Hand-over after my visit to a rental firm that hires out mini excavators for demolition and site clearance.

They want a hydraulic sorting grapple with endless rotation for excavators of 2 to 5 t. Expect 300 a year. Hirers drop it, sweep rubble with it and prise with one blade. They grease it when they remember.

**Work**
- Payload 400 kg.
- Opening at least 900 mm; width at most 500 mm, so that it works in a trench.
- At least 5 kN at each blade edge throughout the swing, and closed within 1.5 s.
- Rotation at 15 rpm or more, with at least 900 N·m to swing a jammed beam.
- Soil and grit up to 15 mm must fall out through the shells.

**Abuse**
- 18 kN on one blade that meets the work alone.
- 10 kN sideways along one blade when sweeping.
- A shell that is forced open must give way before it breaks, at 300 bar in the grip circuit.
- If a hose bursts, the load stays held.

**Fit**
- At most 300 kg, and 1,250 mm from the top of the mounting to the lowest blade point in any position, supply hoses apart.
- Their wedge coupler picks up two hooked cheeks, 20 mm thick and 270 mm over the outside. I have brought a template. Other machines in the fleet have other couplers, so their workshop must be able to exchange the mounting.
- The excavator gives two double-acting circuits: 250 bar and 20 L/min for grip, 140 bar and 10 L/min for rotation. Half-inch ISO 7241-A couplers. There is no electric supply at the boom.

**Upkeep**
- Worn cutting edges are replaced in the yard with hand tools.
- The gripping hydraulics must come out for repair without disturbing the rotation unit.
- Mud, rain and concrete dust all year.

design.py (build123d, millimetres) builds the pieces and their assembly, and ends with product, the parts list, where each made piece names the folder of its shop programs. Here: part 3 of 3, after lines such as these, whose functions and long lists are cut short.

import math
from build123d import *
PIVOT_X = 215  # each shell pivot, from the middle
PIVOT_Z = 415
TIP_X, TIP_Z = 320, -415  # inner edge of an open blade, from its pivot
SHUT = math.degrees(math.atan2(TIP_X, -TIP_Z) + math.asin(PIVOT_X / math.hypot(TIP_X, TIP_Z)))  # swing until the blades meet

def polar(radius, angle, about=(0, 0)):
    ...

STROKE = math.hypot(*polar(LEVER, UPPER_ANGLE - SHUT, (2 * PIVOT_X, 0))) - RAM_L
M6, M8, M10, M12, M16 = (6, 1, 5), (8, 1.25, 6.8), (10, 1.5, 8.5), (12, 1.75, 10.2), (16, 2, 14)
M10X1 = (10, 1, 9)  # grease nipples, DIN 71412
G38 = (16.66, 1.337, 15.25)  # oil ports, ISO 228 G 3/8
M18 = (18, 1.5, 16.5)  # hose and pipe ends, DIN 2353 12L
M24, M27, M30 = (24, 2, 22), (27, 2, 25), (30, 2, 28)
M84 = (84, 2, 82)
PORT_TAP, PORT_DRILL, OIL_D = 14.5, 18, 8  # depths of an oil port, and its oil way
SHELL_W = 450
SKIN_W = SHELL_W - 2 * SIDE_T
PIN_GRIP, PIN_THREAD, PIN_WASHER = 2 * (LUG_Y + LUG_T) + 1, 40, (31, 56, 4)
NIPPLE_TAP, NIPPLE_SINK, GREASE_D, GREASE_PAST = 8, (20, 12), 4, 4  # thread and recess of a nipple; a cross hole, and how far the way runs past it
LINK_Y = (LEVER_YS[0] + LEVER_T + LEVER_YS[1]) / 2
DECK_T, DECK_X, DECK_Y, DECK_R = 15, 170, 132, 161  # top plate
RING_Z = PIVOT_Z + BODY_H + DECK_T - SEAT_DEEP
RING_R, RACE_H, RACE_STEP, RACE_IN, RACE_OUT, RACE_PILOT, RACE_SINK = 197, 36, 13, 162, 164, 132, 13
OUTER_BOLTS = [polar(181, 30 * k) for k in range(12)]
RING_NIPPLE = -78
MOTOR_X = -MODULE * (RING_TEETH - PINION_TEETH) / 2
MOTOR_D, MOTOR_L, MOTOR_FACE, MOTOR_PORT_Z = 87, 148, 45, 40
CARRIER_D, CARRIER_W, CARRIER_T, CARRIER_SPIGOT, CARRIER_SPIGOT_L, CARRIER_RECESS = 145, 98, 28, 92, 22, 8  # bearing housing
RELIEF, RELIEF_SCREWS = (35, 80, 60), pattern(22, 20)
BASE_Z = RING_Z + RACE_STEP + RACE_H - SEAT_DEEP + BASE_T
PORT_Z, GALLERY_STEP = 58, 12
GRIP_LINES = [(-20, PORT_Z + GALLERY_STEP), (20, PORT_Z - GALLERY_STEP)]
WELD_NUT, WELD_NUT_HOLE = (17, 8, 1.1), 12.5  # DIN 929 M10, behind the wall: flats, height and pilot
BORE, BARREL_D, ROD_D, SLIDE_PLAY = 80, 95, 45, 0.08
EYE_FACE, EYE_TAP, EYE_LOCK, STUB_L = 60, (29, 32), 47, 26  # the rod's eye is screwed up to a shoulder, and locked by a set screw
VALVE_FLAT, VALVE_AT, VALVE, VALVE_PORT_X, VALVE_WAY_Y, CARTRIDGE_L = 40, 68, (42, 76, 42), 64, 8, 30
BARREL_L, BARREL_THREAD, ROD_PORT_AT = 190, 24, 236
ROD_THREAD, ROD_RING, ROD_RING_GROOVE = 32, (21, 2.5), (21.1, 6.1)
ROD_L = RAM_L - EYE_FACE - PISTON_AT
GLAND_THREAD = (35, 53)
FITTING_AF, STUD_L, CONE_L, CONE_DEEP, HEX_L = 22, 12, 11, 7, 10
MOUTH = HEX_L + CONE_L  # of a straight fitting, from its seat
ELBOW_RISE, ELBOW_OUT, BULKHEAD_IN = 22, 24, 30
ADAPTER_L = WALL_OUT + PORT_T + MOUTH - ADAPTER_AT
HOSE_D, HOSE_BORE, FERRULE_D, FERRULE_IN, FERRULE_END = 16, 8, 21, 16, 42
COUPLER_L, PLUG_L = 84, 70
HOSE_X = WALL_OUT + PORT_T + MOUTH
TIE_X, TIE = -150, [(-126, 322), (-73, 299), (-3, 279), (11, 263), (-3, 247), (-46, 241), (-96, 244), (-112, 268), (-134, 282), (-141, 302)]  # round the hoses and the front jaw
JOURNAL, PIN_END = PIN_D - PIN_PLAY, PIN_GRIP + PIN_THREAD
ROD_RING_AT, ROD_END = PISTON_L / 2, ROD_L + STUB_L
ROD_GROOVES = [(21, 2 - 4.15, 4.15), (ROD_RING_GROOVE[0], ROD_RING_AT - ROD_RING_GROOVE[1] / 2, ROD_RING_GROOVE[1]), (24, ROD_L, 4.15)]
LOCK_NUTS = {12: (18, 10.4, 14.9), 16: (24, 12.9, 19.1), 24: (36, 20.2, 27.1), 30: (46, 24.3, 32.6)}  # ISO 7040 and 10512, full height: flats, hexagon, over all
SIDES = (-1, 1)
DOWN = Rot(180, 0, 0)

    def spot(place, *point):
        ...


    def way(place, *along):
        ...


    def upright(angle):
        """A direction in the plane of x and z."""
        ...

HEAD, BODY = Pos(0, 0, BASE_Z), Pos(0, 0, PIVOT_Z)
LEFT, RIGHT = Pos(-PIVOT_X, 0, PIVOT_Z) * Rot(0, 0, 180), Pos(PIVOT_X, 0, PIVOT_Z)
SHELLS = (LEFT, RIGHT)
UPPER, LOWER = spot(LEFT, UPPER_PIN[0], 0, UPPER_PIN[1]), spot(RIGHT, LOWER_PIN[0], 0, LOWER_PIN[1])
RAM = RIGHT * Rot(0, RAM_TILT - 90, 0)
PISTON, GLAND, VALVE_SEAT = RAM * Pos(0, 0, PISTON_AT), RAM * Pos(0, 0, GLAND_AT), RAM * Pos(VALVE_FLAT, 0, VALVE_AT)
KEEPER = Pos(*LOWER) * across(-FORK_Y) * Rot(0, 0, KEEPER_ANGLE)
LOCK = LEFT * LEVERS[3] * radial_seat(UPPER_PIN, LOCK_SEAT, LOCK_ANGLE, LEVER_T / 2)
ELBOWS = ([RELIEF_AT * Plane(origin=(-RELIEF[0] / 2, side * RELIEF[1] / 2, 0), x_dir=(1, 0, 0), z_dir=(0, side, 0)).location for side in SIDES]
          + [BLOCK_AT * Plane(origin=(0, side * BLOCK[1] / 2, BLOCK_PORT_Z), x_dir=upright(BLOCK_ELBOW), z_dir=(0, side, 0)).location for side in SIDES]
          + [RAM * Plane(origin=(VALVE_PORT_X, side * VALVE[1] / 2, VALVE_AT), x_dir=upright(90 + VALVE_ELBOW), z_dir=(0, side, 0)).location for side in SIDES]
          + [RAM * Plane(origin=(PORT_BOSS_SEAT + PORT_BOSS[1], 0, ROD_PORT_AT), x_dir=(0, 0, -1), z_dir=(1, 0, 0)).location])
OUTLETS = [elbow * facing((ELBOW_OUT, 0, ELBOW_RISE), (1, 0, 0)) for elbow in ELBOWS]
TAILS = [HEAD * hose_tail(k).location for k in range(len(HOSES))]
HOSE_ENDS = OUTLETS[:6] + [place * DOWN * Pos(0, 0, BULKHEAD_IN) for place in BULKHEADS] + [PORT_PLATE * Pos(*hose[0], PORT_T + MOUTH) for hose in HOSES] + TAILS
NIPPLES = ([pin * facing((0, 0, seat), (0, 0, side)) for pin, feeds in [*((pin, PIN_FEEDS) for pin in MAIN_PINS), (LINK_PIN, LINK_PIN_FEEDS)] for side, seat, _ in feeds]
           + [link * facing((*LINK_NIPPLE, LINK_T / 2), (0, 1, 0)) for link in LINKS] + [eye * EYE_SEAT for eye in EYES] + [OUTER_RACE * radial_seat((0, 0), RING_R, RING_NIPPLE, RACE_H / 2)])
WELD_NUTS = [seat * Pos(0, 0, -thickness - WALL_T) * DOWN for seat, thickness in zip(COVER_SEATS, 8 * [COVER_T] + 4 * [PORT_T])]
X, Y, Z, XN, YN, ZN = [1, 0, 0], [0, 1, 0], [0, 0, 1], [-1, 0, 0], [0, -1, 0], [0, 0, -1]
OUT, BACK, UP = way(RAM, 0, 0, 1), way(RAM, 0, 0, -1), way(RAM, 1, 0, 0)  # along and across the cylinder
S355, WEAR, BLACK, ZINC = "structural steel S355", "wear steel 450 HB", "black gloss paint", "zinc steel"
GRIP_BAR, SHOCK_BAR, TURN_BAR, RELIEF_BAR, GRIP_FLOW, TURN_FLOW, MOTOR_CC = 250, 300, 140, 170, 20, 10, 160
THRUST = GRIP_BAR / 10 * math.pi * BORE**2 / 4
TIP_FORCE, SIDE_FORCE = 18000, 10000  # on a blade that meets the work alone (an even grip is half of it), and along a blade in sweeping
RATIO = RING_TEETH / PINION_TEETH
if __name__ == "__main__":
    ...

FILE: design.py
    TORQUE_PER_BAR = 0.83 * MOTOR_CC / 20 / math.pi * RATIO

    def names(piece, first, last=None):
        return [f"{piece}-{k}" for k in (range(first, last + 1) if last else range(1, first + 1))]

    def nipples(*numbers):
        return [f"{piece}-{k}" for k in numbers for piece in ("Grease nipple", "Nipple cap")]

    def thread(size, male, start, end):
        start, end = (p if isinstance(p, (list, tuple)) else (0, 0, p) for p in (start, end))
        return {"male": male, "d": size[0], "pitch": size[1], "from": list(start), "to": list(end)}

    def made(name, material=S355, finish=BLACK, **more):
        return {name: {"folder": name.lower().replace(" ", "_"), "material": material, "finish": finish, **more}}

    def bought(name, what, material=None, finish=None, **more):
        return {name: {"bought": what, **({"material": material} if material else {}), **({"finish": finish} if finish else {}), **more}}

    def put(what, source=None, travel=None, **more):
        return {"put": [what] if isinstance(what, str) else what, **({"from": source, "travel": travel} if source else {}), **more}

    def group(name, *steps):
        return {"group": name, "steps": list(steps)}

    def fit_nipples(*numbers):
        return [put(copy, way(NIPPLES[k - 1], 0, 0, 1), 8) for k in numbers for copy in nipples(k)]

    def fit_hose_ends(*numbers):
        return [put(f"Hose end-{k}", way(HOSE_ENDS[k - 1], 0, 0, 1), 12) for k in numbers]

    def fit_elbows(*numbers):
        return [put(f"Stud elbow-{k}", way(ELBOWS[k - 1], 0, 0, 1), 15) for k in numbers]

    def fit_cover(cover, first, source):
        return [put(cover, source, 40), put(names("Cover washer", first, first + 3), source, 10), put(COVER_SCREWS[first - 1:first + 3], source, 30)]

    def fit_weld_nuts(wall):
        return [put(wall), *(put(f"Weld nut-{k}", way(WELD_NUTS[k - 1], 0, 0, 1), 5) for k in NUTS_OF[wall])]

    def screw(name, size, **more):
        """A screw in a tapped hole, which shakes."""
        return bought(name, f"{size} 10.9 with thread locker", **more)

    def lock_nut(name, standard, size, finish=ZINC):
        return bought(name, f"full-height lock nut with nylon insert {standard}, M{size[0]} x {size[1]}, class 10", "steel", finish, threads=[thread(size, False, 0, LOCK_NUTS[size[0]][2])])

    def fit_main_pin(k):
        return [put(f"Main pin-{k}", YN, 430), put(f"Pin washer-{k}", Y, 45), put(f"Pin nut-{k}", Y, 40), *fit_nipples(2 * k - 1, 2 * k)]

    def shell_plates(k):
        """From the middle outward, on the two sides in turn."""
        return (names("Upper lever", 3) + ["Locking lever-1"] if k == 1 else names("Lower lever", 4)) + names("Hinge lug", 2 * k - 1, 2 * k)

    def shell_copies(k):
        return ([f"{piece}-{k}" for piece in ("Skin", "Cross tube", "Lip", "Blade", "Main pin", "Pin stop", "Pin washer", "Pin nut")] + shell_plates(k) + nipples(2 * k - 1, 2 * k)
                + names("Shell side", 2 * k - 1, 2 * k) + [copy for piece in BLADE_FIXINGS for copy in names(piece, 5 * k - 4, 5 * k)])

    def shell_welds(k):
        return ([[plate, f"{piece}-{k}"] for plate in shell_plates(k) for piece in ("Cross tube", "Skin")] + [[f"Skin-{k}", f"Cross tube-{k}"], [f"Skin-{k}", f"Lip-{k}"], [f"Pin stop-{k}", f"Hinge lug-{k + 1}"]]
                + [[side, f"{piece}-{k}"] for side in names("Shell side", 2 * k - 1, 2 * k) for piece in ("Skin", "Cross tube", "Lip")])

    def shell_steps(k):
        shell = SHELLS[k - 1]
        return [put(f"Cross tube-{k}"), *(put(plate, way(shell, 0, side, 0), SKIN_W / 2) for plate, side in zip(shell_plates(k), 3 * SIDES)), put(f"Pin stop-{k}", YN, 20), put(f"Skin-{k}", Y, SHELL_W),
                put(f"Shell side-{2 * k - 1}", way(shell, 0, -1, 0), 30), put(f"Shell side-{2 * k}", way(shell, 0, 1, 0), 30), put(f"Lip-{k}", way(shell, 1, 0, 0), 30), put(f"Blade-{k}", way(shell, 1, 0, 0), 30),
                put(names("Blade screw", 5 * k - 4, 5 * k), way(shell, 1, 0, 0), 55), *(put(names(piece, 5 * k - 4, 5 * k), way(shell, -1, 0, 0), 25) for piece in BLADE_FIXINGS[1:])]

    def hose_point(body, k, sign):
        """Where a hose leaves (1) or enters (-1) its end fitting."""
        return [body, spot(HOSE_ENDS[k - 1], 0, 0, FERRULE_IN + 1), way(HOSE_ENDS[k - 1], 0, 0, sign)]

    def hose_lead(body, k, sign):
        return [body, spot(HOSE_ENDS[k - 1], 0, 0, FERRULE_END + 2), way(HOSE_ENDS[k - 1], 0, 0, sign)]

    def tether(k, length, finish):
        at = TAILS[k] * DOWN
        return {"d": 5, "finish": finish, "through": [["head", spot(at, 0, 18, length + 3), way(at, 0, 1, -0.3)], ["head", spot(at, -6, 34, length - 28), way(at, 0, 0, -1)], ["head", spot(at, 0, 11, CONE_L + 1), way(at, 0, -1, -0.3)]]}

    SUPPLY = ["Turn left hose-1", "Open hose-1", "Close hose-1", "Turn right hose-1"]
    COUPLERS = [("Coupler socket-1", "Dust plug-1"), ("Coupler plug-1", "Red dust cap-1"), ("Coupler plug-2", "Blue dust cap-1"), ("Coupler socket-2", "Dust plug-2")]
    RING, ORBITAL, BALL = "four-point ball slewing ring 394 x 49, sealed, internal gear module 4, 63 teeth", "orbital hydraulic motor 160 cm3, SAE A flange, splined shaft SAE 6B 1 inch, 140 bar", "double-row angular contact ball bearing 3208-2RS, 40 x 80 x 30.2"
    HOSE, BONDED, NBR, PU = "hydraulic hose DN8, two wire braids, 350 bar", "self-centring bonded seal G 3/8, 17.28 x 23.8 x 2.03, nitrile, 400 bar", "rubber NBR", "TPU"
    CRMO, CASE = "alloy steel 42CrMo4", "case-hardening steel 16MnCr5"  # the first is bought quenched and tempered
    COVER_SCREWS, BLADE_FIXINGS = names("Head cover screw", 12) + names("Body cover screw", 8), ("Blade screw", "Blade washer", "Blade nut")
    NUTS_OF = {"Front wall-1": (1, 2, 3, 4, 9, 12), "Rear wall-1": (5, 6, 7, 8, 10, 11)}
    WALLS = ["Front wall-1", "Rear wall-1", "Motor guard-1"]
    BODY_SIDES = ["Body side-1", "Rear side-1"]
    STUD = thread(G38, True, -STUD_L, 0)
    # MAG fillet welds, but for the butt seams of the head's wall, the barrel's full-penetration V, filled flush, and the projection-welded nuts. No bead is drawn
    WELDS = ([[f"Weld nut-{k}", wall] for wall, nuts in NUTS_OF.items() for k in nuts]
             + [["Bracket plate-1", cheek] for cheek in names("Cheek", 2)] + [[wall, other] for k, wall in enumerate(WALLS) for other in ("Head base-1", "Top flange-1", WALLS[k - 1])]
             + [[side, plate] for side in BODY_SIDES for plate in ("Body top-1", "Body floor-1")] + [[f"Pivot boss-{k}", BODY_SIDES[side]] for k, side in enumerate((1, 0, 0, 1), 1)]
             + [[rib, "Body floor-1"] for rib in names("Belly rib", 2)] + shell_welds(1) + shell_welds(2) + [["Cylinder base-1", "Cylinder barrel-1"], ["Port boss-1", "Cylinder barrel-1"]])
    PRESSED = ([[f"Long bush-{k}", f"Pivot boss-{k}"] for k in range(1, 5)] + [[f"Short bush-{k}", f"Link-{(k + 1) // 2}"] for k in range(1, 5)] + [["Eye bush-1", "Cylinder base-1"], ["Eye bush-2", "Cylinder eye-1"]]
               + [["Bearing inner ring-1", "Pinion-1"], *map(list, COUPLERS), *(nipples(k) for k in range(1, len(NIPPLES) + 1))])  # dust caps and plugs push on by hand
    CRIMPED = ([[hose, f"Hose end-{k + far}"] for k, hose in enumerate(SUPPLY, 9) for far in (0, 4)]
               + [["Rod pipe-1", nut] for nut in names("Pipe nut", 2)])

    product = {
        "name": "Hydraulic sorting grapple with rotator",
        "yearly": 300,
        "part_of": "mini excavator",
        "stands": False,
        "mounted": names("Cheek", 2),
        "digs": names("Blade", 2) + names("Lip", 2) + names("Shell side", 4) + [copy for piece in BLADE_FIXINGS for copy in names(piece, 10)],
        "pieces": {
            **made("Bracket plate"), **made("Cheek"), **made("Top flange"), **made("Front wall"), **made("Rear wall"), **made("Motor guard"), **made("Head base"), **made("Head cover"), **made("Port plate"),
            **made("Bearing housing", finish="blackened steel"), **made("Pinion", CASE, "hardened steel"),
            **made("Swivel spindle", CRMO, "chrome"), **made("Swivel housing", "ductile iron", "blackened steel"), **made("Swivel cover", finish=ZINC),
            **made("Port adapter", "free-cutting steel 11SMnPb30", ZINC, threads=[thread(G38, True, -STUD_L, -2.65), thread(M18, True, ADAPTER_L - CONE_L, ADAPTER_L)]),
            **made("Connection block", "steel C45", ZINC),
            **made("Body top"), **made("Body side"), **made("Rear side"), **made("Body floor"), **made("Belly rib"), **made("Pivot boss"), **made("Body cover"), **made("Rear cover"),
            **made("Skin", WEAR), **made("Shell side", WEAR), **made("Lip", WEAR), **made("Blade", WEAR), **made("Cross tube"), **made("Hinge lug"), **made("Upper lever"), **made("Locking lever"), **made("Lower lever"),
            **made("Main pin", CRMO, "blackened steel", threads=[thread(M30, True, PIN_GRIP + 1.5 * M30[1], PIN_END)]), **made("Pin stop"), **made("Rod pin", CRMO, "blackened steel"), **made("Link pin", CRMO, "blackened steel"), **made("Keeper", finish=ZINC),
            **made("Link", WEAR), **made("Short bush", CASE, "ground steel"), **made("Long bush", CASE, "ground steel"), **made("Eye bush", CASE, "ground steel"),
            **made("Cylinder eye", threads=[thread(M27, False, EYE_FACE - EYE_TAP[0], EYE_FACE)]), **made("Cylinder base"), **made("Port boss"), **made("Rod pipe", "mild steel S235", ZINC),
            **made("Cylinder barrel", threads=[thread(M84, False, BARREL_L - BARREL_THREAD, BARREL_L)]),
            **made("Piston rod", CRMO, "chrome", threads=[thread(M24, True, -ROD_THREAD, ROD_GROOVES[0][1]), thread(M27, True, ROD_L + ROD_GROOVES[2][2], ROD_END)]), **made("Piston", "ductile iron", "bright steel"),
            **made("Gland", "ductile iron", "blackened steel", threads=[thread(M84, True, *GLAND_THREAD)]),
            **bought("Outer race", RING, CRMO, BLACK, grams=9500, threads=[thread(M10X1, False, *((*polar(r, RING_NIPPLE), RACE_H / 2) for r in (RING_R, RING_R - NIPPLE_TAP)))]),
            **bought("Inner race", RING, CRMO, "blackened steel", grams=8050), **bought("Lower ring seal", RING, NBR, "black rubber"), **bought("Upper ring seal", RING, NBR, "black rubber"),
            **bought("Ball cage", RING, "bearing steel", "ground steel", grams=500),
            **bought("Motor housing", ORBITAL, "cast iron", "dark grey paint", grams=5900,
                     threads=[thread(M8, False, *((x - MOTOR_FACE, y, MOTOR_PORT_Z + 4 + z) for x in (0, 14))) for y, z in RELIEF_SCREWS]),
            **bought("Motor shaft", ORBITAL, "steel", "bright steel", grams=500),
            **bought("Bearing inner ring", BALL, "bearing steel", "ground steel", grams=250), **bought("Bearing outer ring", BALL, "bearing steel", "ground steel", grams=340),
            **bought("Shaft circlip", "shaft circlip DIN 471 40 x 1.75, groove 37.5 x 1.85", "spring steel", "blackened spring steel", flexible=True),
            **bought("Bore circlip", "bore circlip DIN 472 80 x 2.5, groove 83.5 x 2.65", "spring steel", "blackened spring steel", flexible=True),
            **bought("Relief valve", "crossover relief valve 170 bar, flanged to the motor with its O-rings, G 3/8", "steel", ZINC, grams=1200,
                     threads=[thread(G38, False, *((-RELIEF[0] / 2, side * (RELIEF[1] / 2 - y), 0) for y in (0, PORT_TAP))) for side in SIDES]),
            **bought("Overcentre valve", f"double overcentre valve 350 bar for closed-centre spools, both reliefs set to {SHOCK_BAR} bar, pilot ratio 4, flanged, G 3/8", "steel", ZINC, grams=1200,
                     threads=[thread(G38, False, *((VALVE_PORT_X - VALVE_FLAT, side * (VALVE[1] / 2 - y), 0) for y in (0, STUD_L + 1))) for side in SIDES]
                     + [thread(G38, False, *((VALVE_PORT_X - VALVE_FLAT, 0, VALVE[2] / 2 - z) for z in (0, STUD_L + 1)))]),
            **bought("Swivel seal", "rotary glide seal 55 x 66 x 4, PTFE on a nitrile ring, 300 bar", NBR, "dark brown rubber"),
            **bought("Piston seal", "piston glide seal 80 x 64.5 x 6.3, PTFE on a nitrile ring, 400 bar", NBR, "dark brown rubber"),
            **bought("Guide ring", "slit piston guide strip 80 x 77 x 9.5", "acetal (POM)", "orange plastic", flexible=True),
            **bought("Rod seal", "U-cup for a rod of 45, groove 55 x 8, polyurethane, 400 bar", PU, "blue"), **bought("Wiper", "rod wiper seal 45 x 53 x 5, polyurethane", PU, "blue"),

            **bought("Block O ring", "ORING 15x2"), **bought("Valve O ring", "ORING 10x2"), **bought("Rod O ring", "ORING 21x2.5"), **bought("Gland O ring", "ORING 74x3.5"),
            **bought("Rod back-up ring", "slit back-up ring 21.1 x 25 x 1.4, PTFE", "PTFE", "white plastic", flexible=True),
            **bought("Gland back-up ring", "slit back-up ring 74.4 x 80 x 1.4, PTFE", "PTFE", "white plastic", flexible=True),
            **bought("Bonded seal ring", BONDED, ZINC, ZINC, grams=2.25), **bought("Bonded seal lip", BONDED, NBR, "black rubber", grams=0.17),
            **bought("Stud coupling", "stud coupling DIN 2353 12L, G 3/8 with soft seal", "steel", ZINC, threads=[STUD, thread(M18, True, HEX_L, MOUTH)]),
            **bought("Stud elbow", "adjustable stud elbow DIN 2353 12L, G 3/8 with soft seal", "steel", ZINC, threads=[STUD, thread(M18, True, (ELBOW_OUT - CONE_L, 0, ELBOW_RISE), (ELBOW_OUT, 0, ELBOW_RISE))]),
            **bought("Bulkhead union", "bulkhead union DIN 2353 12L", "steel", ZINC, threads=[thread(M18, True, -BULKHEAD_IN, 0), thread(M18, True, HEX_L, MOUTH)]),
            **bought("Bulkhead nut", "bulkhead lock nut M18 x 1.5", "steel", ZINC, threads=[thread(M18, False, 0, 6)]),
            **bought("Pipe nut", "union nut with cutting ring DIN 2353 12L", "steel", ZINC, threads=[thread(M18, False, -9, 0)]),
            **bought("Hose end", "crimped hose fitting DKOL 12L for DN8, swivel nut M18 x 1.5", "steel", ZINC, threads=[thread(M18, False, -9, 0)]),
            **{hose[:-2]: {"bought": HOSE, "material": "rubber with wire braid", "finish": "black rubber", "grams": 560, "flexible": True} for hose in SUPPLY},
            **bought("Coupler socket", "quick coupler socket ISO 7241-A 1/2, 12L", "steel", ZINC, grams=300, threads=[thread(M18, True, 0, CONE_L)]),
            **bought("Coupler plug", "quick coupler plug ISO 7241-A 1/2, 12L", "steel", ZINC, grams=130, threads=[thread(M18, True, 0, CONE_L)]),
            **bought("Dust plug", "dust plug for ISO 7241-A 1/2", "TPE", "red plastic"),
            **bought("Red dust cap", "dust cap for ISO 7241-A 1/2, red", "TPE", "red plastic"), **bought("Blue dust cap", "dust cap for ISO 7241-A 1/2, blue", "TPE", "#3f7fd0 plastic"),
            **bought("Grease nipple", "grease nipple M10x1, DIN 71412 A, straight", ZINC, ZINC, grams=6.1, threads=[thread(M10X1, True, -5.5, 0)]),
            **bought("Nipple cap", "push-on dust cap for a DIN 71412 grease nipple", "TPE", "black plastic"),
            **lock_nut("Pin nut", "ISO 10512", M30), **bought("Pin washer", "plain washer 31 x 56 x 4, 300 HV", "steel", ZINC), **lock_nut("Piston nut", "ISO 10512", M24),
            **bought("Flange screw", "ISO4762 M16x50 10.9", finish=ZINC), **bought("Flange washer", "ISO7089 M16", finish=ZINC), **lock_nut("Flange nut", "ISO 7040", M16),
            **screw("Head cover screw", "ISO4762 M10x25", finish=ZINC), **screw("Body cover screw", "ISO4762 M10x20", finish=ZINC), **bought("Cover washer", "heavy washer DIN 7349, 10.5 x 25 x 4", "steel", ZINC),
            **bought("Weld nut", "hexagon weld nut DIN 929 M10, unplated", "mild steel", BLACK, threads=[thread(M10, False, -WELD_NUT[2], WELD_NUT[1])]),
            **screw("Outer race screw", "ISO4762 M12x35"), **screw("Inner race screw", "ISO4762 M10x35"), **screw("Bearing housing screw", "ISO4762 M10x40"), **screw("Relief valve screw", "ISO4762 M8x45"),
            **screw("Swivel screw", "ISO4762 M8x110"), **screw("Block screw", "ISO4762 M10x35"), **screw("Overcentre valve screw", "ISO4762 M8x50"), **screw("Keeper screw", "ISO4017 M8x16"),
            **screw("Rod pin screw", "ISO4762 M10x45"), **bought("Eye screw", "ISO4026 M8x20 with thread locker"),
            **bought("Motor screw", "ISO4762 M12x30 12.9"), **bought("Motor washer", "wedge-lock washer pair M12, 13 x 19.5 x 2.5", "steel", ZINC), **bought("Gland screw", "ISO4026 M6x10 with thread locker"),
            **bought("Spindle screw", "shoulder screw 10 x 10, M8, ISO 7379, 12.9, with thread locker", "alloy steel 12.9", "blackened steel", threads=[thread(M8, True, -2.8, -13)]),
            **bought("Blade screw", "ISO10642 M12x50 10.9", finish="blackened steel"), **bought("Blade washer", "ISO7089 M12", finish="blackened steel"), **lock_nut("Blade nut", "ISO 7040", M12, "blackened steel"),
        },
        "bodies": {
            "head": ["Head base-1"],
            "pinion": [f"{piece}-1" for piece in ("Motor shaft", "Pinion", "Bearing inner ring", "Shaft circlip")],
            "body": ([f"{piece}-1" for piece in ("Body top", "Body floor", "Body cover", "Rear cover", "Inner race", "Ball cage", "Lower ring seal", "Swivel spindle", "Connection block")] + BODY_SIDES
                     + names("Belly rib", 2) + names("Pivot boss", 4) + names("Long bush", 4) + names("Inner race screw", 12) + names("Spindle screw", 4) + names("Block O ring", 2) + names("Block screw", 2)
                     + names("Stud elbow", 3, 4) + names("Hose end", 3, 4) + names("Cover washer", 13, 20) + names("Body cover screw", 8)),
            "left shell": shell_copies(1) + ["Rod pin-1", "Rod pin screw-1"],
            "right shell": shell_copies(2) + ["Link pin-1", "Keeper-1"] + names("Keeper screw", 2) + nipples(5, 6),
            "barrel": ([f"{piece}-1" for piece in ("Cylinder barrel", "Cylinder base", "Eye bush", "Port boss", "Gland", "Gland O ring", "Gland back-up ring", "Wiper", "Overcentre valve", "Valve O ring", "Stud coupling", "Rod pipe")]
                       + names("Rod seal", 2) + names("Gland screw", 2) + names("Overcentre valve screw", 4) + names("Pipe nut", 2) + names("Stud elbow", 5, 7) + names("Hose end", 5, 6) + nipples(9)),
            "rod": ([f"{piece}-1" for piece in ("Piston rod", "Piston", "Piston nut", "Rod O ring", "Piston seal", "Cylinder eye", "Eye screw")] + names("Rod back-up ring", 2) + names("Guide ring", 2)
                    + ["Eye bush-2"] + nipples(10)),
            "front link": ["Link-1"] + names("Short bush", 1, 2) + nipples(7),
            "rear link": ["Link-2"] + names("Short bush", 3, 4) + nipples(8),
        },
        "joins": [[*two, "weld"] for two in WELDS] + [[*two, "press"] for two in PRESSED] + [[*two, "crimp"] for two in CRIMPED],
        "joints": [
            {"name": "rotation", "type": "hinge", "on": "head", "moves": "body", "at": [0, 0, RING_Z + RACE_H / 2], "axis": Z},
            {"name": "motor", "type": "hinge", "on": "head", "moves": "pinion", "at": [MOTOR_X, 0, BASE_Z], "axis": Z},
            {"name": "left shell", "type": "hinge", "on": "body", "moves": "left shell", "at": [-PIVOT_X, 0, PIVOT_Z], "axis": YN, "range": [0, SHUT]},
            {"name": "right shell", "type": "hinge", "on": "body", "moves": "right shell", "at": [PIVOT_X, 0, PIVOT_Z], "axis": Y, "range": [0, SHUT]},
            {"name": "barrel swing", "type": "hinge", "on": "body", "moves": "barrel", "at": [PIVOT_X, 0, PIVOT_Z], "axis": Y},
            {"name": "grip", "type": "slide", "on": "barrel", "moves": "rod", "at": spot(GLAND, 0, 0, 0), "axis": OUT, "range": [0, STROKE]},
            *({"name": link, "type": "hinge", "on": "left shell", "moves": link, "at": [UPPER[0], side * LINK_Y, UPPER[2]], "axis": Y} for link, side in zip(("front link", "rear link"), SIDES)),
        ],
        "loops": [{"between": ["rod", "left shell"], "at": UPPER, "axis": Y},
                  *({"between": [link, "right shell"], "at": [LOWER[0], side * LINK_Y, LOWER[2]], "axis": Y} for link, side in zip(("front link", "rear link"), SIDES))],
        "couples": [{"follows": "motor", "drive": "rotation", "ratio": RATIO, "between": ["Pinion-1", "Inner race-1"]}],
        "stops": [{"joint": "grip", "at": 0, "between": ["Piston-1", "Cylinder base-1"]}, {"joint": "grip", "at": STROKE, "between": ["Blade-1", "Blade-2"]}],  # the piston has 5 left for worn blades
        "drives": [{"joint": "rotation", "by": ["Motor housing-1", "Motor shaft-1"], "rated": round(TURN_BAR * TORQUE_PER_BAR), "peak": round(RELIEF_BAR * TORQUE_PER_BAR), "speed": round(6000 * TURN_FLOW / MOTOR_CC / RATIO)},
                   {"joint": "grip", "by": ["Cylinder barrel-1", "Piston rod-1"], "rated": round(THRUST), "peak": round(THRUST), "speed": round(GRIP_FLOW * 1e6 / 60 / (math.pi * BORE**2 / 4))}],
        "tools": [{"on": f"Blade-{k}", "at": spot(shell, TIP_X, 0, TIP_Z), "payload_kg": 200} for k, shell in enumerate(SHELLS, 1)],  # 400 kg between the two shells
        # No electrics: the excavator's valves switch two oil circuits, and stop both when they centre.
        # Turning, 140 bar and 10 L/min: outer supply hoses, bulkhead unions, two motor hoses, 170 bar relief valve, motor.
        # Grip, 250 bar and 20 L/min: middle supply hoses, port adapters, swivel, connection block, two short hoses, overcentre valve, cylinder base and rod pipe.
        # The overcentre valve holds the load, and lets either chamber off at 300 bar, into its line and the excavator's port relief, when a shell is forced.
        "cables": [
            *({"d": HOSE_D, "finish": "black rubber", "through": [hose_point("head", k + 6, 1), hose_lead("head", k + 6, 1), ["head", [-8, side * 76, BASE_Z + (PORT_Z + CARRIER_T + MOTOR_PORT_Z) / 2], XN], hose_lead("head", k, -1), hose_point("head", k, -1)]}
              for k, side in enumerate(SIDES, 1)),
            *({"d": HOSE_D, "finish": "black rubber", "through": [hose_point("body", k, 1), hose_lead("body", k, 1), ["body", [21, side * 61, PIVOT_Z + 33], upright(-32)],
                                                                  hose_lead("barrel", k + 2, -1), hose_point("barrel", k + 2, -1)]} for k, side in enumerate(SIDES, 3)),
            tether(0, COUPLER_L, "red plastic"), tether(1, PLUG_L, "red plastic"), tether(2, PLUG_L, "#3f7fd0 plastic"), tether(3, COUPLER_L, "red plastic"),
            {"d": 3, "finish": "black plastic", "through": [["head", spot(HEAD, *p)] for p in [*((TIE_X, *p) for p in TIE), (TIE_X - 8, -136, 330), (TIE_X - 68, -110, 392)]]},  # cable tie
        ],
        "order": [
            # Frame and shells are tacked on mandrels through their rough bores, welded, and then bored in line.
            group("frame", put("Body floor-1"), put(names("Belly rib", 2), ZN, 30), put(BODY_SIDES, Z, 30), put(names("Pivot boss", 2, 3), YN, 50), put(["Pivot boss-1", "Pivot boss-4"], Y, 50), put("Body top-1", Z, 30)),
            put("@frame"),
            put(names("Long bush", 2, 3), YN, 50), put(["Long bush-1", "Long bush-4"], Y, 50),
            put("Swivel spindle-1", Z, 30), put(names("Spindle screw", 4), Z, 30),
            group("block", put("Connection block-1"), put(names("Block O ring", 2), Z, 5), *fit_elbows(3, 4), *fit_hose_ends(3, 4)),
            put("@block", path=[[0, 0, -10], [300, 0, 0]]), put(names("Block screw", 2), path=[[0, 0, -55], [300, 0, 0]]),
            group("ring", put(["Inner race-1", "Ball cage-1", "Outer race-1", "Lower ring seal-1", "Upper ring seal-1"]), *fit_nipples(11)),
            put("@ring", Z, 180), put(names("Inner race screw", 12), Z, 40),
            group("front wall", *fit_weld_nuts("Front wall-1")), group("rear wall", *fit_weld_nuts("Rear wall-1")),
            group("housing", put("Head base-1"), put("@front wall", Z, 20), put("@rear wall", Y, 20), put("Motor guard-1", XN, 30), put("Top flange-1", Z, 20)),
            put("@housing", Z, 130),
            *(put(f"Outer race screw-{k}", path=[[0, 0, -80], [2 * x, 0, 0] if abs(y) < DECK_Y else [0, 2 * y, 0]]) for k, (x, y) in enumerate(OUTER_BOLTS, 1)),
            group("swivel", put("Swivel housing-1"), put(names("Swivel seal", 3), Z, 100)),
            put("@swivel", Z, 200), put("Swivel cover-1", Z, 100), put(names("Swivel screw", 3), Z, 120),
            group("pinion", put("Bearing housing-1"), put(["Bearing inner ring-1", "Bearing outer ring-1"], Z, 40), put("Bore circlip-1", Z, 25), put("Pinion-1", ZN, 45), put("Shaft circlip-1", Z, 25)),
            put("@pinion", Z, 250), put(names("Bearing housing screw", 4), Z, 210),
            group("motor", put(["Motor housing-1", "Motor shaft-1"]), put("Relief valve-1", XN, 20), put(names("Relief valve screw", 4), XN, 50), *fit_elbows(1, 2)),
            put("@motor", Z, 250), put(names("Motor washer", 2), Z, 180), put(names("Motor screw", 2), Z, 180), *fit_hose_ends(1, 2),
            # The barrel is honed through with its port boss on, before the base closes it.
            group("barrel", put("Cylinder barrel-1"), put("Port boss-1", UP, 10), put("Cylinder base-1", BACK, 20), put("Eye bush-1", YN, 85)),
            group("gland", put("Gland-1"), put(names("Rod seal", 2), OUT, 45), put("Wiper-1", OUT, 15), put("Gland back-up ring-1", BACK, 30), put("Gland O ring-1", BACK, 25)),
            group("piston", put("Piston-1"), put("Piston seal-1", BACK, 30), put("Guide ring-1", BACK, 20), put("Guide ring-2", OUT, 20)),
            group("rod", put("Piston rod-1"), put("Cylinder eye-1", OUT, 30), put("Eye screw-1", UP, 25), put("Eye bush-2", Y, 70), *fit_nipples(10),
                  put("@gland", BACK, 240), *(put(ring, BACK, 60) for ring in ("Rod back-up ring-2", "Rod O ring-1", "Rod back-up ring-1")), put("@piston", BACK, 80), put("Piston nut-1", BACK, 40)),
            group("valve", put("Overcentre valve-1"), put("Valve O ring-1", way(RAM, -1, 0, 0), 5), put("Stud coupling-1", OUT, 15), *fit_elbows(5, 6)),
            group("cylinder", put("@barrel"), put("@rod", OUT, 230), put(names("Gland screw", 2), OUT, 14), *fit_elbows(7), put("Pipe nut-2", BACK, 12), put("Rod pipe-1", BACK, 20), put("Pipe nut-1", BACK, 25),
                  put("@valve", BACK, 160), put(names("Overcentre valve screw", 4), UP, 55), *fit_hose_ends(5, 6), *fit_nipples(9)),
            *(group(f"link {k}", put(f"Link-{k}"), put(names("Short bush", 2 * k - 1, 2 * k), Y, 30), *fit_nipples(6 + k)) for k in (1, 2)),
            group("left shell", *shell_steps(1)),
            put("@left shell", XN, 170), *fit_main_pin(1),
            put("@link 1", X, 470), put("@link 2", X, 470), put("@cylinder", X, 480), put("Rod pin-1", Y, 350), put("Rod pin screw-1", way(LOCK, 0, 0, 1), 50),
            group("right shell", *shell_steps(2)),
            put("@right shell", X, 150), *fit_main_pin(2),
            put("Link pin-1", YN, 350), put("Keeper-1", way(KEEPER, 0, 1, 0), 150), put(names("Keeper screw", 2), YN, 25), *fit_nipples(5, 6),
            group("ports", put("Port plate-1"), put(names("Bulkhead union", 2), X, 35), put(names("Bulkhead nut", 2), XN, 35), *fit_hose_ends(7, 8)),
            put("@ports", X, 80), *fit_cover("Port plate-1", 9, X)[1:],
            *(group(f"adapter {k}", put(f"Port adapter-{k}"), put([f"Bonded seal ring-{k}", f"Bonded seal lip-{k}"], XN, 16)) for k in (1, 2)), put("@adapter 1", X, 110), put("@adapter 2", X, 110),
            *fit_cover("Head cover-1", 1, YN), *fit_cover("Head cover-2", 5, Y), *fit_cover("Body cover-1", 13, YN), *fit_cover("Rear cover-1", 17, Y),
            group("bracket", put("Bracket plate-1"), put(names("Cheek", 2), Z, 20)),
            put("@bracket", Z, 30), put(names("Flange screw", 8), Z, 60), put(names("Flange washer", 8), ZN, 35), put(names("Flange nut", 8), ZN, 35),
            *fit_hose_ends(9, 10, 11, 12), *(put(hose, in_place="threaded") for hose in SUPPLY),
            *(put(copy, way(TAILS[k], 0, 0, -1), 35) for k, ends in enumerate(COUPLERS) for copy in (f"Hose end-{13 + k}", *ends)),
        ],
        "show": [{"move": {"grip": STROKE}, "seconds": 1.3}, {"move": {"rotation": 180}, "seconds": 2}, {"move": {"grip": 0}, "seconds": 1}, {"move": {"rotation": 360}, "seconds": 2}],
        "carries": [{"on": names("Blade", 2), "newtons": 4000}],
        "spec": {
            "grams": 230000,
            "size": [None, SHELL_W, None],
            "work": [{"drive": "grip", "by": "fluid", "out": "left shell", "travel": SHUT, "newtons": 5e6, "rated": round(THRUST)}],
            "loads": [{"in": "Cylinder barrel-1", "bar": SHOCK_BAR}, {"in": "Swivel housing-1", "bar": GRIP_BAR},
                      *({"on": f"Blade-{k}", "newtons": TIP_FORCE, "way": way(shell, 1, 0, 0), "at": spot(shell, TIP_X, 0, TIP_Z + 10)} for k, shell in enumerate(SHELLS, 1)),
                      {"on": "Blade-1", "newtons": SIDE_FORCE, "way": Y, "at": spot(LEFT, TIP_X, 0, TIP_Z + 10)}],
            "flows": [{"of": "hydraulic oil", "bar": GRIP_BAR, "in": [HOSE_X - 10, y, BASE_Z + z], "out": spot(outlet, 0, 0, -10), "bore": 6} for (y, z), outlet in zip(GRIP_LINES, OUTLETS[2:])],
        },
    }
